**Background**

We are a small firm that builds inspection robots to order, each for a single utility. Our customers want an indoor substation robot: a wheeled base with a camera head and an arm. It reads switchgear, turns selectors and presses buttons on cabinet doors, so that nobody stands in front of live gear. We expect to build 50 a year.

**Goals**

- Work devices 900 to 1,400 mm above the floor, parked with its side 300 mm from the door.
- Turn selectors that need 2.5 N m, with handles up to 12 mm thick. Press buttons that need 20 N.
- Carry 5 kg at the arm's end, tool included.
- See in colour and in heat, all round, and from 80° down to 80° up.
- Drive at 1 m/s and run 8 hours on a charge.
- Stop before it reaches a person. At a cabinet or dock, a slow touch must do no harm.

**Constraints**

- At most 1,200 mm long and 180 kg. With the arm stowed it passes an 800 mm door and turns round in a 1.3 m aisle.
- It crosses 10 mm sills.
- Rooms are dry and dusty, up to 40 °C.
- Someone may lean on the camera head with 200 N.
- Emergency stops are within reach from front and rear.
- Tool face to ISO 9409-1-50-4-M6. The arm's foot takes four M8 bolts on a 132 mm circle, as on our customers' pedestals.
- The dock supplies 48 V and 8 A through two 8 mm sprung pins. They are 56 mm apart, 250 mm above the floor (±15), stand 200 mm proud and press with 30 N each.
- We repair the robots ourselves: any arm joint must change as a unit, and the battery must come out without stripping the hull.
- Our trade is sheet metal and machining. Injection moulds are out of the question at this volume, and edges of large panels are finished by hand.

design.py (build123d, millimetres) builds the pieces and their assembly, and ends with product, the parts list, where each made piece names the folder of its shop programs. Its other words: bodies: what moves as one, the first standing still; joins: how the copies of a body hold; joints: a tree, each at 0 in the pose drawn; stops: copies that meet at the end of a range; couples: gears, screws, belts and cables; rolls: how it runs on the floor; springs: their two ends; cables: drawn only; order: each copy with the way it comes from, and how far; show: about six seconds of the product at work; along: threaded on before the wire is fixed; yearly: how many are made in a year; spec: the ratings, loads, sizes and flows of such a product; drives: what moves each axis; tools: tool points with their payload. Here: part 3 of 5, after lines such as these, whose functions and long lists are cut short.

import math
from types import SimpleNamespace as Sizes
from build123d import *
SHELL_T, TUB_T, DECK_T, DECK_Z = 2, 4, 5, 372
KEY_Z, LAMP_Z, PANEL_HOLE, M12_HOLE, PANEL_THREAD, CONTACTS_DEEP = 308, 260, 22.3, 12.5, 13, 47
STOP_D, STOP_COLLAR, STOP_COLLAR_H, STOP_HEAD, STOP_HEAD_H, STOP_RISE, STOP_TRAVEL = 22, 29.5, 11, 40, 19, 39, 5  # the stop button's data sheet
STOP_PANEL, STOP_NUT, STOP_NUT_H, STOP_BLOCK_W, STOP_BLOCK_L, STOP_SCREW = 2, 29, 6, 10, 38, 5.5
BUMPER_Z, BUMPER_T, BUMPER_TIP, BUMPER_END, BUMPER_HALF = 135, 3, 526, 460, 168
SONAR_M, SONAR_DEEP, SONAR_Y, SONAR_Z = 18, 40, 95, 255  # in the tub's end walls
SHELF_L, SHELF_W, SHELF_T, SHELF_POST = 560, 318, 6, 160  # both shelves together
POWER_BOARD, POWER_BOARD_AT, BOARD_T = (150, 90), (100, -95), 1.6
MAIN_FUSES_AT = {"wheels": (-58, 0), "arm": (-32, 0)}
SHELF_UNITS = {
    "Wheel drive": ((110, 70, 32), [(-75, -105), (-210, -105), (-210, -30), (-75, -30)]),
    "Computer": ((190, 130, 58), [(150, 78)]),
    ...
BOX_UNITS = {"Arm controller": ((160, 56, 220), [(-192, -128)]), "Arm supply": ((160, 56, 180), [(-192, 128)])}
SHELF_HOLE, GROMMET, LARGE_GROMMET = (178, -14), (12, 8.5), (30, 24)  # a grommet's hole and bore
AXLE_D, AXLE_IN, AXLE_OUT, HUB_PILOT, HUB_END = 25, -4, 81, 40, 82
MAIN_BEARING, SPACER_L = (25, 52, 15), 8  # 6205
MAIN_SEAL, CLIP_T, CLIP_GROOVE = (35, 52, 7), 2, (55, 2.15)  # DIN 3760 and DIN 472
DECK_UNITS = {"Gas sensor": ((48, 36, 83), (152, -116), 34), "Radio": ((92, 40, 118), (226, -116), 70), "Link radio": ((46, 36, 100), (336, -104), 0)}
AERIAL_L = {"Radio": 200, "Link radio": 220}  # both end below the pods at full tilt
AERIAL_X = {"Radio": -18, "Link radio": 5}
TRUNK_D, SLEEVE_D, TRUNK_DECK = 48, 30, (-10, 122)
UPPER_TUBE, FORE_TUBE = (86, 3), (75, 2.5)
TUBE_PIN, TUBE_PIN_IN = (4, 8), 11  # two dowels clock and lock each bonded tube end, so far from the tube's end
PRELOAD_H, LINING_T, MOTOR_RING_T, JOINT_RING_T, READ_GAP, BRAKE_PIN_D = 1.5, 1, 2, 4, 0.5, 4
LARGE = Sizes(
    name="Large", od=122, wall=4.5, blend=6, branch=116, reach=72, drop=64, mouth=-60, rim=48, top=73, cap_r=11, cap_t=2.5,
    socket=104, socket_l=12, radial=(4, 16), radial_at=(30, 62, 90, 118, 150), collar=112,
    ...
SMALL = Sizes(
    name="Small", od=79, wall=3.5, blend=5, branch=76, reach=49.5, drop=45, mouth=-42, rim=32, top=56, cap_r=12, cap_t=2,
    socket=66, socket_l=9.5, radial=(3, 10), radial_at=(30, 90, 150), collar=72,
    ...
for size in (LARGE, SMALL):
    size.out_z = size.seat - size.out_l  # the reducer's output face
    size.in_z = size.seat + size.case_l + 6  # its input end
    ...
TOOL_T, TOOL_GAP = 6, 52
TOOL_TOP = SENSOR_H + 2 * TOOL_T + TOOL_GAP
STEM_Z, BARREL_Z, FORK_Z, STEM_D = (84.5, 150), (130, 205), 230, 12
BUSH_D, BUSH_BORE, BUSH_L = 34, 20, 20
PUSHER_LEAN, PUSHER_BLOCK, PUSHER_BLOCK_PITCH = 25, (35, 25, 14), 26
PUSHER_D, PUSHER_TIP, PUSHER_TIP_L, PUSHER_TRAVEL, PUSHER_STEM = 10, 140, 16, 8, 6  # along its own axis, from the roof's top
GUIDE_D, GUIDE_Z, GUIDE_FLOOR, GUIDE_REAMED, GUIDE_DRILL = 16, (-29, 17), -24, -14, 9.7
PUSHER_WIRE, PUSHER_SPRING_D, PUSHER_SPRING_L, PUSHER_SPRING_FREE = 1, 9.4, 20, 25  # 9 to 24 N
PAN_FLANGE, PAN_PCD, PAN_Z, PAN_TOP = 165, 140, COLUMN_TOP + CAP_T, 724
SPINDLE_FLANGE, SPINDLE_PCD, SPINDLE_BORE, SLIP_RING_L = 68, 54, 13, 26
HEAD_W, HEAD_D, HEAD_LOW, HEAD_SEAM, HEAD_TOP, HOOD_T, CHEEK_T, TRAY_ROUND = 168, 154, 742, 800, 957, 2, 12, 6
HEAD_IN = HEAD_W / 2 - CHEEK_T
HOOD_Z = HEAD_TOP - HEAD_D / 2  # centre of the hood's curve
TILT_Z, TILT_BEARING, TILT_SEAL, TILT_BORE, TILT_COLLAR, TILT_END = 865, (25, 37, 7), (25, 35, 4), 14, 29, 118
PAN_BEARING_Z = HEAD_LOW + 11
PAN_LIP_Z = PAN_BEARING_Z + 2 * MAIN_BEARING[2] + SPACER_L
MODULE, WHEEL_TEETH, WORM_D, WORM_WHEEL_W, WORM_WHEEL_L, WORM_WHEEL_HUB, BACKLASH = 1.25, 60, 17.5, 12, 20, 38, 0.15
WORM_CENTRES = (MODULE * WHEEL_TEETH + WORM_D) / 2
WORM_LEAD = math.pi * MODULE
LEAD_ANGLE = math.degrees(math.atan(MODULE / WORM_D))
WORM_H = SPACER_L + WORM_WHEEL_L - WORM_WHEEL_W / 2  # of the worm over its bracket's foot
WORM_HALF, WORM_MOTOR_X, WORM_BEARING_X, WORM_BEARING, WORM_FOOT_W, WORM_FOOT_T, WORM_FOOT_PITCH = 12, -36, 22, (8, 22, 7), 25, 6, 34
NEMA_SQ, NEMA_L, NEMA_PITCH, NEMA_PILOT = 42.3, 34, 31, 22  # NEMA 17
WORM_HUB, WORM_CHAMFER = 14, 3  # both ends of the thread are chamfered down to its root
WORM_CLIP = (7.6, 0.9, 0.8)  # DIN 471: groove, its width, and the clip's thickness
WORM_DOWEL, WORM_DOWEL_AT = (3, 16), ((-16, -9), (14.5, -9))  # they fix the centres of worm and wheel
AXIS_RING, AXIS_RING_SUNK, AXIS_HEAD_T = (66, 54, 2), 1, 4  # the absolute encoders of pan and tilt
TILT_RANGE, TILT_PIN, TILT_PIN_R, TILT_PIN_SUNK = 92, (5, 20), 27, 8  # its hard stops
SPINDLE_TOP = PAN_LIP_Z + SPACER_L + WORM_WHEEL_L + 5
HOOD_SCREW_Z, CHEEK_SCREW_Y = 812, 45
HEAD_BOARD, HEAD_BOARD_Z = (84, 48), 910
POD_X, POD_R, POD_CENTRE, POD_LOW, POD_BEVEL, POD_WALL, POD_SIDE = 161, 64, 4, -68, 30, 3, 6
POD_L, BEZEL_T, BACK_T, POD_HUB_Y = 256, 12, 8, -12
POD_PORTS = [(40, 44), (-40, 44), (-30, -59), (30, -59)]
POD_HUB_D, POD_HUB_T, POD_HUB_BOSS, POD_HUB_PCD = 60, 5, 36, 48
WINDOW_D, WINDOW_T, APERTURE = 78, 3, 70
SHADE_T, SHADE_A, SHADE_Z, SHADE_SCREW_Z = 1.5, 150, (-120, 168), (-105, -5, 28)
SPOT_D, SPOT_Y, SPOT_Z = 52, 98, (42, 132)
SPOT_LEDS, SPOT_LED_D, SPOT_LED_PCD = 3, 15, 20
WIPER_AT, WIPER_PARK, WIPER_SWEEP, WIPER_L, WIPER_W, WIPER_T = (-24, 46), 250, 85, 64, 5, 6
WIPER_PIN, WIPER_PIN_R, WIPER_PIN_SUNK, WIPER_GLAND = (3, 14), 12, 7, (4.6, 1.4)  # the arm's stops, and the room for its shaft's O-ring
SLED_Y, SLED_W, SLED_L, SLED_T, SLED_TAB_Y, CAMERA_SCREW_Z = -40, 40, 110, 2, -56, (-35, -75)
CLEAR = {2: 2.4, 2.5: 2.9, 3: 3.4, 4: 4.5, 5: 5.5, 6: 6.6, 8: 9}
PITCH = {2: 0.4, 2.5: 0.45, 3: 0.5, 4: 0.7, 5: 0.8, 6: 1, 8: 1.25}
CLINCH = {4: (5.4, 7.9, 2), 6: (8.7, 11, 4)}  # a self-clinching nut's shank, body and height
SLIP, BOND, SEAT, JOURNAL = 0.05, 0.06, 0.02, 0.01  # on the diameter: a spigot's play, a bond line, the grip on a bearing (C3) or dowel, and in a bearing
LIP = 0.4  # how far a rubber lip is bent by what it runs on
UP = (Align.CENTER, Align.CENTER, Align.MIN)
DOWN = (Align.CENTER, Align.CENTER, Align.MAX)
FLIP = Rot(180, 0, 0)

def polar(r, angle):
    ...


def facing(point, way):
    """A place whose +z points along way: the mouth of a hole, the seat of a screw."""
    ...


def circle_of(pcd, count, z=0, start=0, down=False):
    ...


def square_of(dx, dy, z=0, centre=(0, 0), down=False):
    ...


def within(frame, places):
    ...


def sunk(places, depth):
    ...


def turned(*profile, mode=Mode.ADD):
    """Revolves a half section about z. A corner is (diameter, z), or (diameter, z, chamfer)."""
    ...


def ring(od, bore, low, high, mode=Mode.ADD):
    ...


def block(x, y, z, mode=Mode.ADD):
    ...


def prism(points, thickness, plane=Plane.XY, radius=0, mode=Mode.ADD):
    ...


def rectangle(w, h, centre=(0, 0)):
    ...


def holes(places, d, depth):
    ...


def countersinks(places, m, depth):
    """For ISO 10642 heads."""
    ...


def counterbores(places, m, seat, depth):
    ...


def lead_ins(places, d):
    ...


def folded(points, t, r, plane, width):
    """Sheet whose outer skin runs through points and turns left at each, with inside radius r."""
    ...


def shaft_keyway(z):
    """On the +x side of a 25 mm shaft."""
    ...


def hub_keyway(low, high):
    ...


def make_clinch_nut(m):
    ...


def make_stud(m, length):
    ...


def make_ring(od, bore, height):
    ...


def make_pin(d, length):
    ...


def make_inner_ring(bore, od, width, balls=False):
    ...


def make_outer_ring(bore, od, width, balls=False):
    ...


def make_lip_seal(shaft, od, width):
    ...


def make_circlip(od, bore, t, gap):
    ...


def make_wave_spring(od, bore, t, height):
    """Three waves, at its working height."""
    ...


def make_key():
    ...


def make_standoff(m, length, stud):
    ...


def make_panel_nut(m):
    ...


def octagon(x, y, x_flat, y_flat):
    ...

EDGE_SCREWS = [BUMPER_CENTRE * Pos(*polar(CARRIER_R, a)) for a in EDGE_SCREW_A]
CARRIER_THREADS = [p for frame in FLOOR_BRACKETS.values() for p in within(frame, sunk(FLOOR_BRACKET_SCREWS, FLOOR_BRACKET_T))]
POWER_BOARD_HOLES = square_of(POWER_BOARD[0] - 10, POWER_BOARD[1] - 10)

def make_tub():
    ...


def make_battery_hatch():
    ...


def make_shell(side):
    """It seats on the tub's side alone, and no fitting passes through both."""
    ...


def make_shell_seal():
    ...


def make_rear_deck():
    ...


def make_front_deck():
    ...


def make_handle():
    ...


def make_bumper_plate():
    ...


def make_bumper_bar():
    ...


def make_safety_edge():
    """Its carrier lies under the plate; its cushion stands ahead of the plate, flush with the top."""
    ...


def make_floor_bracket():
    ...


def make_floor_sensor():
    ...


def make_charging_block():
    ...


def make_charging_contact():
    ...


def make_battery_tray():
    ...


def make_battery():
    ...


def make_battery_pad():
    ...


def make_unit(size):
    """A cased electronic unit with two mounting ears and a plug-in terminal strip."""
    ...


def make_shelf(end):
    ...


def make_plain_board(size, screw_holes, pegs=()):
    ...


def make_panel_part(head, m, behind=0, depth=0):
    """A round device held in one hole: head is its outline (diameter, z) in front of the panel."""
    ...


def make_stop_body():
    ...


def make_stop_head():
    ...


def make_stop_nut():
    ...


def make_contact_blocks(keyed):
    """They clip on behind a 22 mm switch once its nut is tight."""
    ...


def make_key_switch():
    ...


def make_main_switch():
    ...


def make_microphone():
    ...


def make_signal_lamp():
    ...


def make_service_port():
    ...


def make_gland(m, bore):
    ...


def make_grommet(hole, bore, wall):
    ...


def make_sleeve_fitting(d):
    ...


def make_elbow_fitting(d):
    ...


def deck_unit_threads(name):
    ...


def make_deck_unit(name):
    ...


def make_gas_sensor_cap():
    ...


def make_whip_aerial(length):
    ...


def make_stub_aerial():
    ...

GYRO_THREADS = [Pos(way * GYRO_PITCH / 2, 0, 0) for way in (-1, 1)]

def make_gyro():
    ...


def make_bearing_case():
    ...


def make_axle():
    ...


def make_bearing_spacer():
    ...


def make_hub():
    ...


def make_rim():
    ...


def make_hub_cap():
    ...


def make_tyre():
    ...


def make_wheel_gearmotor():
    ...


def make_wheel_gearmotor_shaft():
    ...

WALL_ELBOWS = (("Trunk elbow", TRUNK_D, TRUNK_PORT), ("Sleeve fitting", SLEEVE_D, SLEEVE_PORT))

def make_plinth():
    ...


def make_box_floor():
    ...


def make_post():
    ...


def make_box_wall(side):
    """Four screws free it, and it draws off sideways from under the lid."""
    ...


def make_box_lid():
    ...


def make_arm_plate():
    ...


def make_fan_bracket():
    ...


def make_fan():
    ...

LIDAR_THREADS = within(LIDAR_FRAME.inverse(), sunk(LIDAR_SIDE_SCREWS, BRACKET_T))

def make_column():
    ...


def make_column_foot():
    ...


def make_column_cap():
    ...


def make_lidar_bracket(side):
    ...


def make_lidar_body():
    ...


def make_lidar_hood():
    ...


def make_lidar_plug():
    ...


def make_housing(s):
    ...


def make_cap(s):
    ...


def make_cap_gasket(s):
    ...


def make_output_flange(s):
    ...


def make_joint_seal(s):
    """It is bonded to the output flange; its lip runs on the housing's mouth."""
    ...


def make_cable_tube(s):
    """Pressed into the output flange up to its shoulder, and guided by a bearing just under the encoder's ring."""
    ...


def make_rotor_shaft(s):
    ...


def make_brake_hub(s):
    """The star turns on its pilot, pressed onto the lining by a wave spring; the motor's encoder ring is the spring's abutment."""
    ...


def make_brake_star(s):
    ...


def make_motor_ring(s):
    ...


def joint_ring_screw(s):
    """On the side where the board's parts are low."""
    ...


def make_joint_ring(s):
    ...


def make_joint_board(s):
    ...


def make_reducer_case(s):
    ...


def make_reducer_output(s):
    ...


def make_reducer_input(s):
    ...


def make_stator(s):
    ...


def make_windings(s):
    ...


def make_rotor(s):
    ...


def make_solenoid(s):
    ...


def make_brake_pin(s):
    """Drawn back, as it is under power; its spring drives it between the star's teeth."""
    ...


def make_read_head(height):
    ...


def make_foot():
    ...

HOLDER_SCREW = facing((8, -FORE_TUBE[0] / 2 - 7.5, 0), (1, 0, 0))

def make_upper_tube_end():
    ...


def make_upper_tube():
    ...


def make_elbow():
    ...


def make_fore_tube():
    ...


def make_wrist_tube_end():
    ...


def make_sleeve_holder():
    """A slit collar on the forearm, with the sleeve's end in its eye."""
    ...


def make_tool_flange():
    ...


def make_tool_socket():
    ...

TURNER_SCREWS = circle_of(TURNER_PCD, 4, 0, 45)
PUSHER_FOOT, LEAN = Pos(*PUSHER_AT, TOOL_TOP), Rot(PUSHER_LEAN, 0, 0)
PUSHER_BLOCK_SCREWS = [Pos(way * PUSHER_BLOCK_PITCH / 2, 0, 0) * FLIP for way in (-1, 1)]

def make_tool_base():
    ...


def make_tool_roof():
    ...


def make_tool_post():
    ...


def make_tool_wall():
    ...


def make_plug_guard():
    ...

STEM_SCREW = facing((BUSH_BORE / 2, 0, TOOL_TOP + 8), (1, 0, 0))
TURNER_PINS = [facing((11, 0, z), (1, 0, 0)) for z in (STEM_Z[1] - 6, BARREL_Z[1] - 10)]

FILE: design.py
def make_turner_bush():
    """It takes the fork's side loads off the gear motor, and is centred on the stem before its screws are tightened."""
    top = TOOL_TOP + BUSH_L
    with BuildPart() as bush:
        turned((BUSH_BORE, TOOL_TOP, 0.3), (BUSH_D, TOOL_TOP, 0.3), (BUSH_D, top, 0.3), (BUSH_BORE, top, 0.5))
        holes(sunk(TURNER_SCREWS, -top), CLEAR[3], BUSH_L)
        holes(sunk([STEM_SCREW], (BUSH_BORE - BUSH_D) / 2), 7, 9)  # way to the set screw
    return bush.part


def make_turner_stem():
    (low, high), hub, shoulder = STEM_Z, BUSH_BORE - SLIP, TOOL_TOP + BUSH_L + 1
    with BuildPart() as stem:
        turned((8, low, 0.4), (hub, low, 0.5), (hub, shoulder, 0.5), (STEM_D - 0.03, shoulder), (STEM_D - 0.03, high, 0.5), (0, high), (0, low + 15), (8, low + 15))
        holes([STEM_SCREW], 6, 9)
        holes(TURNER_PINS[:1], 3 - SEAT, 22)
    return stem.part


def make_turner_barrel():
    low, high = BARREL_Z
    with BuildPart() as barrel:
        turned((STEM_D, low, 0.4), (31, low, 1), (31, low + 9, 1), (22, low + 9), (22, high, 0.5), (STEM_D, high, 0.4))
        holes(TURNER_PINS, 3, 22)
    return barrel.part


def make_turner_fork():
    seat = BARREL_Z[1]
    with BuildPart() as fork:
        turned((0, seat - 18), (STEM_D - 0.03, seat - 18, 0.5), (STEM_D - 0.03, seat), (22, seat), (33, seat + 7), (33, FORK_Z, 1), (0, FORK_Z))
        block((-7, 7), (-20, 20), (FORK_Z - 14, FORK_Z), Mode.SUBTRACT)  # takes the grip of a selector knob
        holes(TURNER_PINS[1:], 3 - SEAT, 22)
    return fork.part


def make_pusher_block():
    """Square to the pusher, with its foot mitred to stand on the roof."""
    width, depth, height = PUSHER_BLOCK
    with BuildPart() as stand:
        prism(rectangle(width, depth), 2 * height, Plane.XY.offset(-height))
        split(bisect_by=Plane(LEAN.inverse()), keep=Keep.TOP)
        holes([Pos(0, 0, height)], GUIDE_D, 2 * height)
        holes(within(LEAN.inverse(), PUSHER_BLOCK_SCREWS), 3, 10)
    return stand.part


def make_pusher_guide():
    """The spring lies in its bore, on its floor."""
    (low, high), seat, collar = GUIDE_Z, GUIDE_D - BOND, PUSHER_BLOCK[2]
    with BuildPart() as guide:
        turned((PUSHER_STEM, low, 0.3), (seat, low, 0.5), (seat, collar), (GUIDE_D + 4, collar), (GUIDE_D + 4, high, 0.5), (PUSHER_D, high, 0.3), (PUSHER_D, GUIDE_REAMED),
               (GUIDE_DRILL, GUIDE_REAMED), (GUIDE_DRILL, GUIDE_FLOOR), (PUSHER_STEM, GUIDE_FLOOR))
    return guide.part


def make_pusher():
    (low, high), end = GUIDE_Z, PUSHER_TIP - PUSHER_TIP_L
    stem, stop, seat, bare = PUSHER_STEM - 2 * SLIP, GUIDE_FLOOR + PUSHER_TRAVEL, GUIDE_FLOOR + PUSHER_SPRING_L, high + PUSHER_TRAVEL + 2
    with BuildPart() as rod:
        turned((0, low - 5), (stem, low - 5, 0.4), (stem, low - 1), (5, low - 1), (5, low), (stem, low), (stem, stop), (7.2, stop), (7.2, seat),
               (PUSHER_D - SLIP, seat, 0.3), (PUSHER_D - SLIP, bare), (PUSHER_D, bare + 2), (PUSHER_D, end), (0, end))
        holes([Pos(0, 0, end)], 4, 10)
    return rod.part


def make_pusher_tip():
    low = PUSHER_TIP - PUSHER_TIP_L
    with BuildPart() as tip:
        turned((0, low), (12, low), (12, PUSHER_TIP, 2), (0, PUSHER_TIP))
        holes([Pos(0, 0, low) * FLIP], 4, 12)
    return tip.part


# ================================================================ pan-tilt head
PAN_WHEEL_Z = PAN_LIP_Z + SPACER_L
TILT_WHEEL_Z = SPACER_L - HEAD_IN
PAN_DRIVE = Pos(0, WORM_CENTRES, PAN_LIP_Z) * Rot(0, 0, 180)
TILT_DRIVE = Plane(origin=(-HEAD_IN, -WORM_CENTRES, TILT_Z), x_dir=(0, 0, 1), z_dir=(1, 0, 0)).location
WORM_FOOT_SCREWS = [Pos(way * WORM_FOOT_PITCH / 2 - 4, 0, 0) * FLIP for way in (-1, 1)]
WORM_AXIS = Pos(0, 0, WORM_H) * Rot(0, 90, 0)
NEMA_SCREWS = square_of(NEMA_PITCH, NEMA_PITCH)
WORM_SET_SCREW = facing((7, 0, -21), (1, 0, 0))
CHEEK_SCREWS = [Pos(side * (HEAD_IN + CHEEK_T / 2), way * CHEEK_SCREW_Y, HEAD_LOW) * FLIP for side in (-1, 1) for way in (-1, 1)]
HEAD_BOARD_FRAME = Plane(origin=(HEAD_IN, 0, HEAD_BOARD_Z), x_dir=(0, -1, 0), z_dir=(-1, 0, 0)).location
HEAD_BOARD_HOLES = square_of(HEAD_BOARD[0] - 9, HEAD_BOARD[1] - 9)
HEAD_VENTS = [facing((way * 18, -HEAD_D / 2, HEAD_LOW + 34), (0, -1, 0)) for way in (-1, 1)]
WORM_DOWELS = [Pos(*spot) for spot in WORM_DOWEL_AT]
AXIS_HEAD_SEAT = Pos(WORM_BEARING_X + 5, 0, WORM_H + 15)  # on the end wall of a worm's bracket
AXIS_HEAD_SCREWS = [Pos(0, way * 8, 0) for way in (-1, 1)]
WHEEL_PIN = Pos(*polar(TILT_PIN_R, 180), WORM_WHEEL_L - WORM_WHEEL_W) * FLIP  # over the tilt shaft when the pods are level
TILT_PIN_A = TILT_RANGE + 2 * math.degrees(math.asin(TILT_PIN[0] / 2 / TILT_PIN_R))
CHEEK_PINS = [Pos(-HEAD_IN, 0, TILT_Z) * Rot(way * TILT_PIN_A, 0, 0) * Pos(0, 0, TILT_PIN_R) * Rot(0, 90, 0) for way in (-1, 1)]


def hood_screws(side):
    x, r = side * (HEAD_IN + CHEEK_T / 2), HEAD_D / 2
    return [facing((x, way * r, HOOD_SCREW_Z), (0, way, 0)) for way in (-1, 1)] + [Pos(x, 0, HEAD_TOP)]


def make_pan_base():
    with BuildPart() as base:
        turned((100, PAN_Z, 0.5), (PAN_FLANGE, PAN_Z), (PAN_FLANGE, PAN_Z + 8, 1), (116, PAN_Z + 8, 2), (111, PAN_TOP, 3), (36, PAN_TOP, 0.5), (36, PAN_TOP - 10), (100, PAN_TOP - 10))
        holes(circle_of(PAN_PCD, 4, PAN_Z + 8), CLEAR[6], 8)
        holes(circle_of(SPINDLE_PCD, 4, PAN_TOP, 45), CLEAR[5], 10)
    return base.part


def make_spindle():
    clip, seat = PAN_WHEEL_Z + WORM_WHEEL_L, AXLE_D + JOURNAL
    with BuildPart() as spindle:
        turned((SPINDLE_BORE, PAN_TOP - 4, 0.5), (36 - SLIP, PAN_TOP - 4, 0.5), (36 - SLIP, PAN_TOP), (SPINDLE_FLANGE, PAN_TOP), (SPINDLE_FLANGE, PAN_TOP + 8, 0.5), (MAIN_SEAL[0], PAN_TOP + 8),
               (MAIN_SEAL[0], PAN_BEARING_Z, 1), (seat, PAN_BEARING_Z), (seat, clip), (23.9, clip), (23.9, clip + 1.3), (seat, clip + 1.3), (seat, SPINDLE_TOP, 0.8), (SPINDLE_BORE, SPINDLE_TOP, 0.4))
        holes(circle_of(SPINDLE_PCD, 4, PAN_TOP + 8, 45), 5, 8)
        shaft_keyway(PAN_WHEEL_Z + WORM_WHEEL_L / 2 - 0.5)
    return spindle.part

def make_head_tray():
    od, (groove, groove_w) = MAIN_BEARING[1] - SEAT, CLIP_GROOVE
    with BuildPart() as tray:
        prism(rectangle(HEAD_W, HEAD_D), HEAD_SEAM - HEAD_LOW, Plane.XY.offset(HEAD_LOW))
        fillet(tray.edges().group_by(Axis.Z)[0], TRAY_ROUND)
        prism(rectangle(HEAD_W, HEAD_D), HEAD_SEAM - HEAD_LOW, Plane.XY.offset(HEAD_LOW), 2, Mode.INTERSECT)
        prism(rectangle(2 * HEAD_IN, HEAD_D - 10), HEAD_SEAM, Plane.XY.offset(HEAD_LOW + 8), 6.2, Mode.SUBTRACT)
        prism(rectangle(66, 92, (0, 13)), PAN_LIP_Z - HEAD_LOW, Plane.XY.offset(HEAD_LOW), 16)  # bearing boss and the pan drive's pad
        ring(60, 0, PAN_LIP_Z, PAN_LIP_Z + 4)
        turned((0, HEAD_LOW), (od + 2, HEAD_LOW), (od, HEAD_LOW + 1), (od, PAN_BEARING_Z - groove_w), (groove, PAN_BEARING_Z - groove_w), (groove, PAN_BEARING_Z), (od, PAN_BEARING_Z),
               (od, PAN_LIP_Z), (45, PAN_LIP_Z), (45, HEAD_SEAM), (0, HEAD_SEAM), mode=Mode.SUBTRACT)
        counterbores(CHEEK_SCREWS, 4, HEAD_SEAM - HEAD_LOW - 32, HEAD_SEAM - HEAD_LOW)
        counterbores(within(Pos(0, 0, HEAD_LOW - PAN_LIP_Z) * PAN_DRIVE, WORM_FOOT_SCREWS), 4, PAN_LIP_Z - HEAD_LOW - 33, PAN_LIP_Z - HEAD_LOW)
        holes(within(PAN_DRIVE, WORM_DOWELS), WORM_DOWEL[0] - SEAT, WORM_DOWEL[1] - WORM_FOOT_T)
        holes(HEAD_VENTS, 6, 5)
    return tray.part


def arch(r, low):
    """The outline of the hood's inside, or with a larger r its outside, as a sketch on the yz plane."""
    with BuildSketch(Plane.YZ) as outline:
        with BuildLine():
            Polyline((-r, HOOD_Z), (-r, low), (r, low), (r, HOOD_Z))
            ThreePointArc((r, HOOD_Z), (0, HOOD_Z + r), (-r, HOOD_Z))
        make_face()
    return outline.sketch


def make_cheek(side):
    inside = facing((side * HEAD_IN, 0, TILT_Z), (-side, 0, 0))
    with BuildPart() as cheek:
        extrude(arch(HEAD_D / 2 - HOOD_T, HEAD_SEAM).moved(Pos(side * HEAD_IN, 0, 0)), CHEEK_T, dir=(side, 0, 0))
        holes([inside], TILT_SEAL[1], CHEEK_T)
        holes([inside], TILT_BEARING[1] - SEAT, TILT_BEARING[2])
        lead_ins([inside], TILT_BEARING[1] - SEAT)
        lead_ins([inside * Pos(0, 0, -CHEEK_T) * FLIP], TILT_SEAL[1])
        holes(sunk(CHEEK_SCREWS, HEAD_SEAM - HEAD_LOW), 4, 13)
        holes(sunk(hood_screws(side), HOOD_T), 3, 10)
        if side < 0:
            counterbores(sunk(within(TILT_DRIVE, WORM_FOOT_SCREWS), -CHEEK_T), 4, 4.5, CHEEK_T)
            holes(within(TILT_DRIVE, WORM_DOWELS), WORM_DOWEL[0] - SEAT, CHEEK_T)
            holes(CHEEK_PINS, TILT_PIN[0] - SEAT, TILT_PIN_SUNK)
        else:
            holes(within(HEAD_BOARD_FRAME, HEAD_BOARD_HOLES), 3, 8)
    return cheek.part


def make_hood():
    start = Pos(-HEAD_W / 2, 0, 0)
    with BuildPart() as hood:
        extrude(arch(HEAD_D / 2, HEAD_SEAM + 0.5).moved(start), HEAD_W, dir=(1, 0, 0))
        extrude(arch(HEAD_D / 2 - HOOD_T, HEAD_SEAM).moved(start), HEAD_W, dir=(1, 0, 0), mode=Mode.SUBTRACT)
        holes(hood_screws(-1) + hood_screws(1), CLEAR[3], HOOD_T + 1)
    return hood.part


POD_KEY_Z = TILT_END - 11
TILT_KEYS = -POD_KEY_Z, TILT_WHEEL_Z + WORM_WHEEL_L / 2 - 0.5, POD_KEY_Z


def make_tilt_shaft():
    collar, seat = TILT_WHEEL_Z + WORM_WHEEL_L, AXLE_D + JOURNAL
    with BuildPart() as shaft:
        turned((TILT_BORE, -TILT_END, 0.5), (seat, -TILT_END, 1), (seat, collar), (TILT_COLLAR, collar), (TILT_COLLAR, HEAD_IN - 0.1), (seat, HEAD_IN - 0.1), (seat, TILT_END, 1), (TILT_BORE, TILT_END, 0.5))
        for z in TILT_KEYS:
            shaft_keyway(z)
        holes([facing((-15, 0, 20), (-1, 0, 0))], 10, 12)
    return shaft.part


def make_worm_wheel():
    pitch_r, pressure = MODULE * WHEEL_TEETH / 2, math.radians(20)
    base_r, root_r, tip_r = pitch_r * math.cos(pressure), pitch_r - 1.25 * MODULE, pitch_r + MODULE
    twist = math.degrees(WORM_WHEEL_W * math.tan(math.radians(LEAD_ANGLE)) / pitch_r)

    def flank(r):
        """Half the angle of a tooth at radius r."""
        roll = math.acos(base_r / r)
        return math.degrees((WORM_LEAD / 2 - BACKLASH) / (2 * pitch_r) + math.tan(pressure) - pressure - math.tan(roll) + roll)

    points = []
    for k in range(WHEEL_TEETH):
        middle = k * 360 / WHEEL_TEETH - twist / 2
        points += [polar(r, middle - flank(r)) for r in (root_r, pitch_r, tip_r)] + [polar(r, middle + flank(r)) for r in (tip_r, pitch_r, root_r)]
    low, bore = WORM_WHEEL_L - WORM_WHEEL_W, AXLE_D + SLIP
    with BuildPart() as wheel:
        with BuildSketch(Plane.XY.offset(low)):
            Polygon(*points, align=None)
        with BuildSketch(Plane.XY.offset(WORM_WHEEL_L)):
            Polygon(*points, align=None, rotation=twist)
        loft(ruled=True)
        Cylinder(WORM_WHEEL_HUB / 2, low, align=UP)
        turned((0, 0), (bore + 0.8, 0), (bore, 0.4), (bore, WORM_WHEEL_L - 0.4), (bore + 0.8, WORM_WHEEL_L), (0, WORM_WHEEL_L), mode=Mode.SUBTRACT)
        hub_keyway(0, WORM_WHEEL_L)
        ring(AXIS_RING[0] + 0.1, AXIS_RING[1] - 0.1, WORM_WHEEL_L - AXIS_RING_SUNK, WORM_WHEEL_L, Mode.SUBTRACT)
        holes([WHEEL_PIN], TILT_PIN[0] - SEAT, TILT_PIN_SUNK)
    return wheel.part


WORM_TIP, WORM_ROOT = WORM_D + 2 * MODULE, WORM_D - 2.5 * MODULE
WORM_GAP = WORM_LEAD / 2 - 2.5 * MODULE * math.tan(math.radians(20))  # at the root


def make_worm_blank():
    journal, clip, (groove, groove_w, _) = WORM_BEARING[0] + JOURNAL / 2, WORM_BEARING_X + WORM_BEARING[2], WORM_CLIP
    with BuildPart() as blank:
        turned((5, -29, 0.3), (WORM_HUB, -29, 0.5), (WORM_HUB, -WORM_HALF), (WORM_TIP, WORM_CHAMFER - WORM_HALF), (WORM_TIP, WORM_HALF, WORM_CHAMFER), (12, WORM_HALF), (12, WORM_BEARING_X),
               (journal, WORM_BEARING_X), (journal, clip), (groove, clip), (groove, clip + groove_w), (journal, clip + groove_w), (journal, clip + 3.5, 0.5), (0, clip + 3.5), (0, -10), (5, -10))
    return blank.part


def make_worm():
    spread = (WORM_TIP + 1 - WORM_ROOT) / 2 * math.tan(math.radians(20))
    with BuildPart() as turn:
        with BuildLine() as path:
            Helix(WORM_LEAD, WORM_LEAD, WORM_D / 2)
        with BuildSketch(Plane.XZ):
            Polygon((WORM_ROOT / 2, -WORM_GAP / 2), (WORM_TIP / 2 + 0.5, -WORM_GAP / 2 - spread), (WORM_TIP / 2 + 0.5, WORM_GAP / 2 + spread), (WORM_ROOT / 2, WORM_GAP / 2), align=None)
        sweep(path=path.wire(), is_frenet=True)
    with BuildPart() as worm:
        add(make_worm_blank())
        for k in range(-4, 4):
            add(turn.part.moved(Pos(0, 0, k * WORM_LEAD)), mode=Mode.SUBTRACT)
        holes([WORM_SET_SCREW], 3, 6)
    return worm.part


def make_worm_bracket():
    motor, far, half = WORM_MOTOR_X, WORM_BEARING_X, WORM_FOOT_W / 2
    with BuildPart() as bracket:
        block((motor, far + 10), (-half, half), (0, WORM_H + 15))
        prism(rectangle(far - motor - 5, 60, ((far + motor + 5) / 2, WORM_FOOT_T + 30)), 2 * half, Plane.XZ.offset(-half), 4.2, Mode.SUBTRACT)
        block((motor, motor + 5), (-21, 21), (0, WORM_H + 21))
        holes([WORM_AXIS * Pos(0, 0, motor) * FLIP], NEMA_PILOT + SLIP, 5)
        lead_ins([WORM_AXIS * Pos(0, 0, motor) * FLIP], NEMA_PILOT + SLIP)
        holes([WORM_AXIS * Pos(0, 0, far + 10)], WORM_BEARING[1] - 3, 10)
        holes([WORM_AXIS * Pos(0, 0, far) * FLIP], WORM_BEARING[1] + 0.03, WORM_BEARING[2])
        holes(within(WORM_AXIS * Pos(0, 0, motor + 5), NEMA_SCREWS), CLEAR[3], 5)
        holes(WORM_FOOT_SCREWS, 4, WORM_FOOT_T)
        holes([place * FLIP for place in WORM_DOWELS], WORM_DOWEL[0] + SEAT, WORM_FOOT_T)
        holes(within(AXIS_HEAD_SEAT, AXIS_HEAD_SCREWS), 2.5, 6)
    return bracket.part


def make_stepper():
    half = NEMA_SQ / 2
    with BuildPart() as motor:
        prism(octagon(half, half, half - 4.5, half - 4.5), NEMA_L, Plane.XY.offset(-NEMA_L))
        Cylinder(NEMA_PILOT / 2, 2, align=UP)
        holes([Pos(0, 0, 2)], 5.1, 12)
        holes(NEMA_SCREWS, 3, 4.5)
    return motor.part


def make_axis_read_head():
    """Its nose reaches down to the ring on the worm wheel."""
    seat, track = AXIS_HEAD_SEAT.position, (AXIS_RING[0] + AXIS_RING[1]) / 4
    reach, gap = WORM_CENTRES - math.sqrt(track**2 - seat.X**2), SPACER_L + WORM_WHEEL_L + AXIS_RING[2] - AXIS_RING_SUNK + READ_GAP
    with BuildPart() as head:
        block((-5, 5), (-WORM_FOOT_W / 2, reach + 5), (0, AXIS_HEAD_T))
        with Locations((0, reach, 0)):
            Cylinder(4, seat.Z - gap, align=DOWN)
        holes(sunk(AXIS_HEAD_SCREWS, -AXIS_HEAD_T), CLEAR[2.5], AXIS_HEAD_T)
    return head.part


def make_slip_ring_body():
    with BuildPart() as body:
        turned((6.2, 1.5 - SLIP_RING_L), (SPINDLE_BORE - BOND, 1.5 - SLIP_RING_L), (SPINDLE_BORE - BOND, 0), (20, 0), (20, 2.5), (6.2, 2.5))
    return body.part


def make_slip_ring_rotor():
    with BuildPart() as rotor:
        turned((0, -SLIP_RING_L), (7, -SLIP_RING_L), (7, 1.4 - SLIP_RING_L), (6, 1.4 - SLIP_RING_L), (6, 2.6), (8, 2.6), (8, 6), (0, 6))
    return rotor.part


# ================================================================ camera pods; z is the line of sight, y up
def pod_section(z, inset=0):
    r, low = POD_R - inset, POD_LOW + inset
    bevel = POD_BEVEL - inset * (2 - math.sqrt(2))
    with BuildSketch(Plane.XY.offset(z)) as section:
        with BuildLine():
            Polyline((-r, POD_CENTRE), (-r, low + bevel), (bevel - r, low), (r - bevel, low), (r, low + bevel), (r, POD_CENTRE))
            ThreePointArc((r, POD_CENTRE), (0, POD_CENTRE + r), (-r, POD_CENTRE))
        make_face()
        fillet(section.vertices().filter_by(lambda v: v.Y < POD_CENTRE - 1), 8 - inset)
    return section.sketch


def pod_hub_frame(side):
    """On the pod's inner side; z points away from the head, x down."""
    return Plane(origin=(-side * POD_R, POD_HUB_Y, 0), x_dir=(0, -1, 0), z_dir=(side, 0, 0)).location


POD_HUB_SCREWS = circle_of(POD_HUB_PCD, 4, -POD_HUB_T, 45, down=True)
POD_HUB_KEY_Z = POD_KEY_Z - (POD_X - POD_R)
SHADE_SCREWS = [facing((0, POD_CENTRE + POD_R + SHADE_T, z), (0, 1, 0)) for z in SHADE_SCREW_Z]
SPOT_LEAD = facing((0, POD_CENTRE + POD_R + SHADE_T, sum(SPOT_Z) / 2), (0, 1, 0))
WIPER_FRAME = Pos(*WIPER_AT) * Rot(0, 0, 30)
WIPER_SCREWS = [Pos(way * 5.5, 0, 0) for way in (-1, 1)]
WIPER_PIN_A = math.degrees(math.asin((WIPER_W + WIPER_PIN[0]) / 2 / WIPER_PIN_R))
WIPER_PINS = [Pos(*WIPER_AT, BEZEL_T) * Pos(*polar(WIPER_PIN_R, a)) for a in (WIPER_PARK - WIPER_PIN_A, WIPER_PARK + WIPER_SWEEP + WIPER_PIN_A)]
SLED_SCREWS = [Pos(way * 11, SLED_TAB_Y, 0) * FLIP for way in (-1, 1)]
CAMERA_SCREWS = [facing((0, SLED_Y, z), (0, -1, 0)) for z in CAMERA_SCREW_Z]


def pod_ports(z, down=False):
    return [Pos(*spot, z) * (FLIP if down else Pos()) for spot in POD_PORTS]


def pod_hub_set_screw(side):
    return facing((0, side * POD_HUB_BOSS / 2, POD_HUB_KEY_Z + 3), (0, side, 0))


def make_pod_extrusion():
    with BuildPart() as tube:
        extrude(pod_section(-POD_L / 2), POD_L)
        inner = pod_section(0, POD_WALL)
        with BuildSketch(Plane.XY.offset(-POD_L / 2)) as room:
            add(inner)
            with Locations(*[(side * POD_R, POD_CENTRE - 25) for side in (-1, 1)]):  # thick flanks for the hub's screws
                Rectangle(2 * POD_SIDE, 110, mode=Mode.SUBTRACT)
            with Locations((0, POD_CENTRE + POD_R)):  # a rib for the shade's screws
                Rectangle(14, 2 * POD_SIDE, mode=Mode.SUBTRACT)
            with Locations(*POD_PORTS):
                Circle(6.5, mode=Mode.SUBTRACT)
            fillet(room.vertices().filter_by(lambda v: any(abs(math.dist((v.X, v.Y), port) - 6.5) < 0.01 and abs(v.Y - port[1]) > 0.01 for port in POD_PORTS)), 1.5)
        extrude(amount=POD_L, mode=Mode.SUBTRACT)
    return tube.part


def make_pod_body(side):
    with BuildPart() as pod:
        add(make_pod_extrusion())
        holes(pod_ports(POD_L / 2) + pod_ports(-POD_L / 2, True), 4, 15)
        holes([pod_hub_frame(side) * FLIP], POD_HUB_BOSS + 0.1, POD_SIDE + 1)
        holes(within(pod_hub_frame(side), POD_HUB_SCREWS), 4, POD_HUB_T + POD_SIDE + 1)
        holes(SHADE_SCREWS, 4, SHADE_T + POD_SIDE + 1)
        if side < 0:
            holes([SPOT_LEAD], 7, SHADE_T + POD_SIDE + 1)
    return pod.part


def make_bezel(side):
    with BuildPart() as bezel:
        extrude(pod_section(0), BEZEL_T)
        holes([Pos(0, 0, BEZEL_T)], APERTURE, BEZEL_T)
        holes([Pos(0, 0, BEZEL_T)], WINDOW_D + 0.3, WINDOW_T)
        countersinks(pod_ports(BEZEL_T), 4, BEZEL_T)
        holes(SLED_SCREWS, 3, 9)
        if side < 0:
            holes([WIPER_FRAME * Pos(0, 0, BEZEL_T)], 3.2, BEZEL_T)
            holes([WIPER_FRAME * FLIP], *WIPER_GLAND)
            holes(WIPER_PINS, WIPER_PIN[0] - SEAT, WIPER_PIN_SUNK)
            counterbores(within(WIPER_FRAME * Pos(0, 0, BEZEL_T), WIPER_SCREWS), 2, 3, BEZEL_T)
    return bezel.part


def make_pod_back():
    with BuildPart() as back:
        extrude(pod_section(-BACK_T), BACK_T)
        countersinks(pod_ports(-BACK_T, True), 4, BACK_T)
    return back.part


def make_shade(side):
    axis = Axis((0, POD_CENTRE, 0), (0, 0, 1))
    with BuildPart() as shade:
        with BuildSketch(Plane(Pos(0, POD_CENTRE, 0) * Rot(0, 0, 90 - SHADE_A / 2) * Rot(90, 0, 0))):
            Polygon(*rectangle(SHADE_T, SHADE_Z[1] - SHADE_Z[0], (POD_R + SHADE_T / 2, sum(SHADE_Z) / 2)), align=None)
        revolve(axis=axis, revolution_arc=SHADE_A)
        holes(SHADE_SCREWS, CLEAR[4], SHADE_T + 1)
        if side < 0:
            holes([SPOT_LEAD], 7, SHADE_T + 1)
    return shade.part


def make_pod_hub():
    bore, end = AXLE_D + SLIP, TILT_END - (POD_X - POD_R)
    with BuildPart() as hub:
        turned((bore, -POD_HUB_T, 0.4), (POD_HUB_D, -POD_HUB_T, 0.5), (POD_HUB_D, 0), (POD_HUB_BOSS, 0), (POD_HUB_BOSS, end, 0.8), (bore, end, 0.4))
        hub_keyway(-POD_HUB_T, end)
        countersinks(POD_HUB_SCREWS, 4, POD_HUB_T)
        holes([pod_hub_set_screw(side) for side in (-1, 1)], 5, 7)
    return hub.part


def make_sled():
    with BuildPart() as sled:
        folded([(SLED_TAB_Y - 6, 0), (SLED_Y, 0), (SLED_Y, -SLED_L)][::-1], SLED_T, SLED_T, Plane.YZ.offset(-SLED_W / 2), SLED_W)
        holes(sunk(SLED_SCREWS + CAMERA_SCREWS, -SLED_T), CLEAR[3], SLED_T)
    return sled.part


def make_camera(width, length, lens):
    with BuildPart() as camera:
        block((-width / 2, width / 2), (SLED_Y, 26), (-length, -24))
        turned((0, -24), (lens, -24), (lens, 4, 1), (lens - 8, 4), (lens - 8, 2), (0, 3))
        holes(CAMERA_SCREWS, 3, 7)
    return camera.part


def make_disc(d, height):
    with BuildPart() as disc:
        Cylinder(d / 2, height, align=UP)
    return disc.part


def make_spotlight():
    seat = POD_CENTRE + POD_R + SHADE_T
    with BuildPart() as lamp:
        with Locations((0, SPOT_Y, SPOT_Z[0])):
            Cylinder(SPOT_D / 2, SPOT_Z[1] - SPOT_Z[0], align=UP)
        block((-7, 7), (seat, seat + 3), (SHADE_SCREW_Z[1] - 7, SPOT_Z[1]))
        block((-7, 7), (seat, seat + 6), SPOT_Z)
        holes([Pos(0, SPOT_Y, SPOT_Z[1])], SPOT_D - 9, 3)
        holes(sunk(SHADE_SCREWS[1:], -3), CLEAR[4], 3)
    return lamp.part


def make_spotlight_lens():
    """With an optic over each LED."""
    with BuildPart() as lens:
        Cylinder(SPOT_D / 2 - 4.5, 2, align=UP)
        holes(circle_of(SPOT_LED_PCD, SPOT_LEDS, 2, 90), SPOT_LED_D, 1)
    return lens.part


WIPER_SET_SCREW = facing((-6, 0, 6), (-1, 0, 0))


def make_wiper_arm():
    with BuildPart() as arm:
        with BuildSketch(Plane.XY.offset(3)):
            Circle(6)
            with Locations((WIPER_L / 2, 0)):
                SlotOverall(WIPER_L, WIPER_W)
        extrude(amount=WIPER_T)
        holes([Pos(0, 0, 3 + WIPER_T)], 3, WIPER_T)
        holes([WIPER_SET_SCREW], 3, 5)
    return arm.part


def make_wiper_blade():
    with BuildPart() as blade:
        prism([(0.3, -LIP), (1.5, 3), (-1.5, 3), (-0.3, -LIP)], WIPER_L - 20, Plane.YZ.offset(18))
    return blade.part


# ================================================================ parts list
SHAPES, PIECES = {}, {}
ALU, SHEET_ALU, CAST_ALU, STEEL = "aluminium 6061-T6", "aluminium 5052-H32", "aluminium A356", "mild steel S235"
HULL_PAINT, DECK_PAINT, BOX_PAINT, COLUMN_PAINT = "#30323f paint", "#4f5d96 paint", "#474a63 paint", "#3b3f4e paint"
WHITE, JOINT_GREY, CAP_BLUE, SILVER, BLACK = "#ececef paint", "#74777e paint", "#aed6ee paint", "aluminium", "black plastic"


def made(name, maker, material, finish, *sizes, **more):
    SHAPES[name] = (maker, sizes)
    PIECES[name] = {"folder": name.lower().replace(" ", "_"), "material": material, "finish": finish, **more}


def bought(name, what, maker, *sizes, **more):
    SHAPES[name] = (maker, sizes)
    PIECES[name] = {"bought": what, **more}


def threads(places, m, depth, male=False, pitch=None):
    return [{"male": male, "d": m, "pitch": pitch or PITCH[m], "from": tuple(p.position), "to": tuple((p * Pos(0, 0, -depth)).position)} for p in places]


def stud(m, length, pitch=None):
    return threads([Pos()], m, length, True, pitch)


def bearing(name, what, size, **more):
    bought(f"{name} inner ring", what, make_inner_ring, *size, finish="bright steel", **more)
    bought(f"{name} outer ring", what, make_outer_ring, *size, finish="bright steel", **more)


def standoff(m, length, stud_l):
    what = f"male-female hexagon standoff M{m} x {length} + {stud_l}" if stud_l else f"female-female hexagon standoff M{m} x {length}"
    foot = stud(m, stud_l) if stud_l else threads([FLIP], m, 2.5 * m)
    bought(f"Standoff M{m}x{length}", what, make_standoff, m, length, stud_l, material="brass", finish="brass", threads=foot + threads([Pos(0, 0, length)], m, 2.5 * m))


made("Tub", make_tub, STEEL, HULL_PAINT)
made("Right shell", make_shell, SHEET_ALU, HULL_PAINT, -1)
made("Left shell", make_shell, SHEET_ALU, HULL_PAINT, 1)
made("Shell seal", make_shell_seal, "foam", "black rubber")
made("Rear deck", make_rear_deck, SHEET_ALU, DECK_PAINT)
made("Front deck", make_front_deck, SHEET_ALU, DECK_PAINT)
made("Handle", make_handle, "stainless steel 304", "chrome")
made("Bumper plate", make_bumper_plate, STEEL, "#3d3d3f paint")
made("Bumper bar", make_bumper_bar, ALU, "#1c1c22 paint")
made("Floor bracket", make_floor_bracket, STEEL, "zinc steel")
made("Charging block", make_charging_block, "acetal (POM)", "#38383c plastic")
made("Charging contact", make_charging_contact, "copper", "copper")
made("Battery hatch", make_battery_hatch, STEEL, "#2a2b33 paint")
made("Battery tray", make_battery_tray, SHEET_ALU, SILVER)
made("Battery pad", make_battery_pad, "foam", "black rubber")
made("Rear shelf", make_shelf, SHEET_ALU, SILVER, -1)
made("Front shelf", make_shelf, SHEET_ALU, SILVER, 1)
made("Power board", make_plain_board, "FR4", "green", POWER_BOARD, POWER_BOARD_HOLES, MAIN_FUSES_AT.values())
bought("Safety edge", "pressure-sensitive safety bumper, foam cushion 40 x 27 with 28 overtravel, on a curved aluminium carrier, two channels", make_safety_edge, material="rubber EPDM", finish="#39393b rubber", grams=520,
       threads=threads(sunk(EDGE_SCREWS, BUMPER_T), 4, 10) + threads(CARRIER_THREADS, 3, 8))
bought("Floor sensor", "laser distance switch 31 x 20 x 11, 24 V 0.5 W, range 30 to 300", make_floor_sensor, material="zinc alloy", finish="nickel", grams=25)
bought("Battery", "lithium-ion battery pack 48 V 50 Ah with management board, fuse, protection, thermistor, remote on-off input and lifting strap", make_battery, material="PC-ABS V0 case", finish="#20304a plastic", grams=19000)
for name, what, grams in (("Wheel drive", "brushless servo drive 48 V, 10 A rated, 20 A peak, with brake output and safe torque off", 350),
                          ("Computer", "fanless industrial computer 24 V 40 W with CAN, Ethernet switch and USB", 1900),
                          ("Converter 24 V", "DC-DC converter 48 V to 24 V, 240 W", 380), ("Converter 12 V", "DC-DC converter 48 V to 12 V, 50 W, limited to 4.2 A", 300),
                          ("Braking resistor", "aluminium-cased braking resistor 10 ohm 100 W", 150),
                          ("Safety relay", "configurable safety relay 24 V, 12 two-channel inputs, speed monitor, instant outputs and contacts 6 A delayed 0.6 s", 420),
                          ("Fuse block", "blade fuse block 24 V, six ways, with cover", 90), ("Contactor", "two-pole DC contactor 48 V 80 A with 24 V coil and precharge resistors", 430),
                          ("Arm controller", "arm motion and safety computer 24 V 35 W", 3000), ("Arm supply", "arm supply regulator 48 V 860 W, limited to 18 A, with braking chopper", 2800)):
    bought(name, what, make_unit, {**SHELF_UNITS, **BOX_UNITS}[name][0], material="aluminium", finish="#8b9096 paint", grams=grams)
for name, what, maker, sizes, finish, grams, thread in (
        ("Key switch", "panel key switch 22 mm, 2 positions, 60 V 1 A", make_key_switch, (), "#1d1d22 plastic", 70, (22, PANEL_THREAD, 1.5)),
        ("Main switch", "panel selector switch 22 mm, 2 positions, 60 V 1 A", make_main_switch, (), "#1c2230 plastic", 110, (22, PANEL_THREAD, 1.5)),
        ("Pendant socket", "circular panel socket M22, 12 poles, with screw cap", make_panel_part, ([(28, 0), (28, 8), (22, 8), (22, 20), (32, 20), (32, 48, 5)], 22, 20, 22), "#1b1b1b plastic", 60, (22, PANEL_THREAD, 1.5)),
        ("Microphone", "panel microphone and speaker 50 mm, 24 V 2 W", make_microphone, (), "#a9b6c6 paint", 45, (12, PANEL_THREAD, 1)),
        ("Signal lamp", "LED marker lamp 24 V 1 W, 56 x 16, stud M12", make_signal_lamp, (), "white plastic", 20, (12, 14, 1)),
        ("Sonar", "safety ultrasonic sensor M18, 24 V 1 W, range 1.5 m", make_panel_part, ([(23, 0), (23, 2, 1)], SONAR_M, 16, SONAR_DEEP), "#1c1c22 plastic", 35, (SONAR_M, PANEL_THREAD, 1)),
        ("Service port", "panel Ethernet socket with flap 44 x 26, stud M12", make_service_port, (), "#17181f plastic", 20, (12, 9, 1)),
        ("Cable gland", "cable gland M20 x 1.5, cable 7 to 13 mm", make_gland, (20, 9), BLACK, 15, (20, 12, 1.5)),
        ("Small gland", "cable gland M12 x 1, cable 3 to 6 mm", make_gland, (12, 4.5), BLACK, 5, (12, 12, 1))):
    bought(name, what, maker, *sizes, material="plastic", finish=finish, grams=grams, threads=stud(*thread))
STOP = "emergency stop button 22 mm, 40 mm head, twist release, 2 NC"
bought("Stop button", STOP, make_stop_body, material="pa6", finish=BLACK, grams=14, threads=threads([Pos(0, 0, -0.5)], STOP_D, PANEL_THREAD - 0.5, True, 1.5))
bought("Stop button head", STOP, make_stop_head, material="pa6", finish="red plastic", grams=14)
bought("Stop button nut", STOP, make_stop_nut, material="pa6", finish="grey plastic", grams=4, threads=threads([Pos(0, 0, -STOP_PANEL)], STOP_D, STOP_NUT_H, pitch=1.5))
for name in ("Key switch", "Main switch", "Stop button"):
    bought(f"{name} contacts", PIECES[name]["bought"], make_contact_blocks, name != "Stop button", material="pa6", finish="grey plastic", grams=28)
for name, (hole, bore), wall in (("Grommet", GROMMET, TOOL_T), ("Tub grommet", GROMMET, TUB_T), ("Deck grommet", GROMMET, DECK_T), ("Large grommet", LARGE_GROMMET, SHELF_T)):
    bought(name, f"push-in cable grommet for a {hole} mm hole in a {wall} mm wall, bore {bore}", make_grommet, hole, bore, wall, material="rubber EPDM", finish="black rubber")
for m in CLINCH:
    bought(f"Clinch nut M{m}", f"CLINCH M{m}", make_clinch_nut, m, finish="zinc steel")
bought("Small cable bush", "push-in cable bush 7 x 4 x 8", make_ring, 7, 4, 8, material="rubber EPDM", finish="black rubber")
for m, pitch in ((12, 1), (SONAR_M, 1), (20, 1.5), (22, 1.5)):
    bought(f"Panel nut M{m}", f"hex lock nut M{m}x{pitch}", make_panel_nut, m, material="brass", finish="nickel", threads=threads([Pos(0, 0, 4)], m, 4, pitch=pitch))
bought("Trunk fitting", f"flanged multi-pole connector with cable clamp for a {TRUNK_D} mm sleeve", make_sleeve_fitting, TRUNK_D, material="PA6", finish=BLACK)
for name, d, _ in WALL_ELBOWS:
    bought(name, f"flanged multi-pole connector with angled hood and cable clamp for a {d} mm sleeve", make_elbow_fitting, d, material="PA6", finish=BLACK)
for name, what, finish, grams in (("Gas sensor", "gas, temperature and humidity sensor 24 V 1 W", "#6672ad paint", 150), ("Radio", "WLAN client radio 24 V 6 W", COLUMN_PAINT, 480), ("Link radio", "remote-stop radio receiver 24 V 2 W", COLUMN_PAINT, 200)):
    socket = threads([Pos(AERIAL_X[name], 0, DECK_UNITS[name][0][2])], 6, 8) if name in AERIAL_L else []
    bought(name, what, make_deck_unit, name, material="aluminium", finish=finish, grams=grams, threads=threads(deck_unit_threads(name), 4, 10) + socket)
bought("Gas sensor cap", PIECES["Gas sensor"]["bought"], make_gas_sensor_cap, material="plastic", finish="white plastic", grams=10)
for name, length in AERIAL_L.items():
    bought(f"{name} aerial", f"whip aerial {length} mm with loading coil, stud M6", make_whip_aerial, length, material="stainless steel", finish="chrome", grams=45, threads=stud(6, 6))
bought("Stub aerial", "stub aerial 92 mm, stud M6", make_stub_aerial, material="plastic", finish="#1a2233 plastic", grams=15, threads=stud(6, 10))
bought("Gyro", "inertial measuring unit 24 V 1 W", make_gyro, material="aluminium", finish="#b5482a paint", grams=80, threads=threads(GYRO_THREADS, 4, 10))
standoff(6, SHELF_POST, 0)
for s in (LARGE, SMALL):
    for length in s.post[1:]:
        standoff(s.post[0], length, 5)

made("Bearing case", make_bearing_case, ALU, SILVER)
made("Axle", make_axle, "steel C45", "steel")
made("Bearing spacer", make_bearing_spacer, "steel C45", "steel")
made("Hub", make_hub, "steel C45", "zinc steel")
made("Rim", make_rim, CAST_ALU, "#e6e7ec paint")
made("Hub cap", make_hub_cap, ALU, "#eeeef2 paint")
made("Tyre", make_tyre, "rubber NR", "#35353d rubber")
WHEEL_MOTOR = "brushless servo gear motor 48 V 200 W with encoder, power-off brake and planetary gearbox 50 to 1, flange 60"
bought("Wheel gearmotor", WHEEL_MOTOR, make_wheel_gearmotor, material="aluminium and steel", finish="#2b2b2e paint", grams=2350)
bought("Wheel gearmotor shaft", WHEEL_MOTOR, make_wheel_gearmotor_shaft, material="steel", finish="bright steel", grams=70)
bearing("Main bearing", "BEARING 6205", MAIN_BEARING)
bought("Main seal", "rotary shaft seal 35 x 52 x 7, type A", make_lip_seal, *MAIN_SEAL, material="rubber NBR", finish="black rubber")
bought("Bore circlip", "bore circlip DIN 472 52 x 2", make_circlip, CLIP_GROOVE[0], 47, CLIP_T, 10, material="spring steel", finish="blackened steel", flexible=True)
bought("Key", "parallel key DIN 6885 low form A 8 x 5 x 18", make_key, material="steel C45", finish="steel")
bought("End washer", "shaft end washer 8.4 x 32 x 3", make_ring, 32, 8.4, 3, material="steel", finish="zinc steel")

made("Plinth", make_plinth, ALU, "#1f2029 paint")
made("Box floor", make_box_floor, SHEET_ALU, "#1f2029 paint")
made("Post", make_post, ALU, SILVER)
made("Right box wall", make_box_wall, SHEET_ALU, BOX_PAINT, -1)
made("Left box wall", make_box_wall, SHEET_ALU, BOX_PAINT, 1)
made("Box lid", make_box_lid, SHEET_ALU, BOX_PAINT)
made("Arm plate", make_arm_plate, ALU, SILVER)
made("Fan bracket", make_fan_bracket, SHEET_ALU, "#1f2029 paint")
bought("Fan", "axial fan 80 x 80 x 25, 24 V 2.4 W", make_fan, material="plastic", finish=BLACK, grams=85)
made("Column", make_column, "aluminium 6063-T6", COLUMN_PAINT)
made("Column foot", make_column_foot, ALU, COLUMN_PAINT)
made("Column cap", make_column_cap, ALU, WHITE)
made("Right lidar bracket", make_lidar_bracket, SHEET_ALU, "#33353f paint", -1)
made("Left lidar bracket", make_lidar_bracket, SHEET_ALU, "#33353f paint", 1)
LIDAR = "safety laser scanner 270 degrees with navigation data and two-channel field outputs, 24 V 8 W"

bought("Lidar body", LIDAR, make_lidar_body, material="aluminium", finish="#d9d9de paint", grams=850, threads=threads(LIDAR_THREADS, 5, 10))
bought("Lidar hood", LIDAR, make_lidar_hood, material="PC", finish="#14161a plastic", grams=220)
bought("Lidar plug", LIDAR, make_lidar_plug, material="plastic", finish=BLACK, grams=40)

# A brake's clutch slips at its spring's force x 0.55 (lining and steel) x its mean radius: 2 N m at the large motor and 0.34 at the small one.
# Through the reducer that is 200 and 34 N m: above the joint's peak, and far below what the reducer bears for a moment (369 and 70).
for s, reducer, reducer_grams, motor, motor_grams, preload, clutch in (
        (LARGE, "strain wave reducer, high-torque hollow unit 25, 100 to 1, mean 140 N m, peak 204 N m, with crossed roller bearing", (1500, 420, 115),
         "frameless torque motor 85 x 23, 48 V, 2.3 N m, peak 7.3 N m, 3000 rpm", (290, 170, 190), 60, 150),
        (SMALL, "strain wave reducer, high-torque hollow unit 14, 100 to 1, mean 14 N m, peak 36 N m, with crossed roller bearing", (400, 125, 55),
         "frameless torque motor 50 x 8, 48 V, 0.25 N m, peak 0.7 N m, 3800 rpm", (40, 32, 32), 40, 45)):
    n = s.name
    made(f"{n} housing", make_housing, CAST_ALU, JOINT_GREY, s)
    made(f"{n} cap", make_cap, "PA12", CAP_BLUE, s)
    made(f"{n} cap gasket", make_cap_gasket, "foam", "#50565e rubber", s)
    made(f"{n} output flange", make_output_flange, "aluminium 7075-T6", SILVER, s)
    made(f"{n} cable tube", make_cable_tube, *((ALU, SILVER) if s is LARGE else ("stainless steel 304", "bright steel")), s)  # the small one's thin wall bears a set screw
    made(f"{n} rotor shaft", make_rotor_shaft, "aluminium 7075-T6", SILVER, s)
    made(f"{n} brake hub", make_brake_hub, "aluminium 7075-T6", SILVER, s)
    made(f"{n} brake star", make_brake_star, "stainless steel 304", "steel", s)
    made(f"{n} joint board", make_joint_board, "FR4", "green", s)
    bought(f"{n} reducer case", reducer, make_reducer_case, s, material="alloy steel", finish="grey steel", grams=reducer_grams[0])
    bought(f"{n} reducer output", reducer, make_reducer_output, s, material="bearing steel", finish="bright steel", grams=reducer_grams[1], threads=threads(circle_of(s.out_pcd, s.screws, s.out_z, down=True), s.m, 2.5 * s.m))
    bought(f"{n} reducer input", reducer, make_reducer_input, s, material="alloy steel", finish="bright steel", grams=reducer_grams[2], threads=threads(circle_of(s.in_pcd, 6, s.in_z), s.in_screw[0], 5.5))
    bought(f"{n} stator", motor, make_stator, s, material="laminated silicon steel", finish="steel", grams=motor_grams[0])
    bought(f"{n} windings", motor, make_windings, s, material="copper, potted", finish="copper", grams=motor_grams[1])
    bought(f"{n} rotor", motor, make_rotor, s, material="steel ring with neodymium magnets", finish="nickel", grams=motor_grams[2])
    brake = f"pin brake solenoid 6 V 1.5 W, pulled in at 12 V, with return spring, frame {s.solenoid[0]}"
    bought(f"{n} brake solenoid", brake, make_solenoid, s, material="steel", finish="zinc steel", grams=s.solenoid[0] * s.solenoid[1] * s.solenoid[2] // 140)
    bought(f"{n} brake pin", brake, make_brake_pin, s, material="steel", finish="bright steel", grams=1)
    bought(f"{n} brake lining", f"friction washer {2 * s.star[0] - 1} x {s.pilot + 0.4:g} x {LINING_T}", make_ring, 2 * s.star[0] - 1, s.pilot + 0.4, LINING_T, material="phenolic friction lining", finish="#5a4632 plastic", grams=1)
    for name, spring, newtons in (("clutch spring", s.clutch, clutch), ("preload spring", s.preload, preload)):
        bought(f"{n} {name}", "wave spring washer {} x {} x {}, {} N".format(*spring[:3], newtons), make_wave_spring, *spring, material="spring steel", finish="bright steel", flexible=True)
    bought(f"{n} motor encoder ring", f"magnetic encoder ring {s.motor_ring}, incremental, with bolt holes", make_motor_ring, s, material="steel with magnet rim", finish="#3a3330 plastic")
    bought(f"{n} joint encoder ring", f"magnetic encoder ring {s.board_hole + 11}, absolute 18 bit, for a set screw", make_joint_ring, s, material="steel with magnet rim", finish="#3a3330 plastic",
           threads=threads([joint_ring_screw(s)], 2.5, -joint_ring_screw(s).position.Y - s.tube[2] / 2))
    bought(f"{n} motor read head", "magnetic encoder read head 3.3 V, incremental", make_read_head, s.board_z - s.hub_top - MOTOR_RING_T - READ_GAP, material="plastic", finish=BLACK)
    bearing(f"{n} tube bearing", "thin section ball bearing {}, {} x {} x {}".format(6704 if s is LARGE else 6700, *s.tube_bearing), s.tube_bearing, material="bearing steel")
    bought(f"{n} joint seal", f"axial lip seal {s.collar} x {s.branch + 2}", make_joint_seal, s, material="rubber NBR", finish="#2c2d30 rubber")
made("Elbow joint board", make_joint_board, "FR4", "green", LARGE)  # the large board, with the wrist's fuse and plug as its outlet
bought("Joint read head", "magnetic encoder read head 3.3 V, absolute, BiSS-C", make_read_head, LARGE.tube_top - JOINT_RING_T - READ_GAP - LARGE.board_z - BOARD_T, material="plastic", finish=BLACK)
bearing("Large rotor bearing", "thin section ball bearing 6809, 45 x 58 x 7", (*LARGE.bearing, True), material="bearing steel")
bearing("Slim bearing", "BEARING 6805", (*SMALL.bearing, True))
made("Foot", make_foot, ALU, "#3c414b paint")
made("Upper tube end", make_upper_tube_end, ALU, "#a2a4aa paint")
made("Upper tube", make_upper_tube, "aluminium 6063-T6", "#dcdce0 paint")
made("Elbow", make_elbow, CAST_ALU, JOINT_GREY)
made("Fore tube", make_fore_tube, "aluminium 6063-T6", "#dcdce0 paint")
made("Wrist tube end", make_wrist_tube_end, ALU, "#a2a4aa paint")
made("Tool flange", make_tool_flange, ALU, SILVER)
bought("Tool socket", "circular panel socket M8, 8 poles, 24 V 0.6 A", make_tool_socket, material="brass", finish="nickel", threads=stud(8, 9))
bought("Tube dowel", "ISO2338 {}x{}".format(*TUBE_PIN), make_pin, *TUBE_PIN)
bought("Sleeve holder", f"holder for a {SLEEVE_D} mm sleeve with strain relief, and clamp for a {FORE_TUBE[0]} mm tube", make_sleeve_holder, material="PA6", finish="#d5d7dc plastic", grams=45,
       threads=threads(sunk([HOLDER_SCREW], HOLDER_SCREW.position.X + 0.75), 4, HOLDER_SCREW.position.X - 0.75))
bought("Foot dowel", "ISO2338 8x20", make_pin, 8, 20)
bought("Flange dowel", "ISO2338 6x12", make_pin, 6, 12)

made("Tool base", make_tool_base, ALU, "#e4e4e6 paint")
made("Tool roof", make_tool_roof, ALU, "#d0d0d2 paint")
made("Tool post", make_tool_post, ALU, SILVER)
made("Tool wall", make_tool_wall, ALU, "#e4e4e6 paint")
made("Plug guard", make_plug_guard, SHEET_ALU, WHITE)
made("Turner bush", make_turner_bush, "phosphor bronze", "bronze")
made("Turner stem", make_turner_stem, "stainless steel 303", "steel")
made("Turner barrel", make_turner_barrel, "acetal (POM)", "white plastic")
made("Turner fork", make_turner_fork, ALU, SILVER)
made("Pusher block", make_pusher_block, ALU, SILVER)
made("Pusher guide", make_pusher_guide, "phosphor bronze", "bronze")
made("Pusher", make_pusher, "stainless steel 303", "bright steel")
made("Pusher tip", make_pusher_tip, "acetal (POM)", "#d8d28a plastic")
made("Pusher spring", make_ring, "stainless steel 304", "bright steel", PUSHER_SPRING_D, PUSHER_SPRING_D - 2 * PUSHER_WIRE, PUSHER_SPRING_L)
bought("Tip stud", "ROD M4x16", make_stud, 4, 16, finish="bright steel")
bought("Pusher clip", "DIN6799 5", make_circlip, 11, 5, 0.7, 4, flexible=True)
bought("Turner pin", "ISO2338 3x20", make_pin, 3, 20)
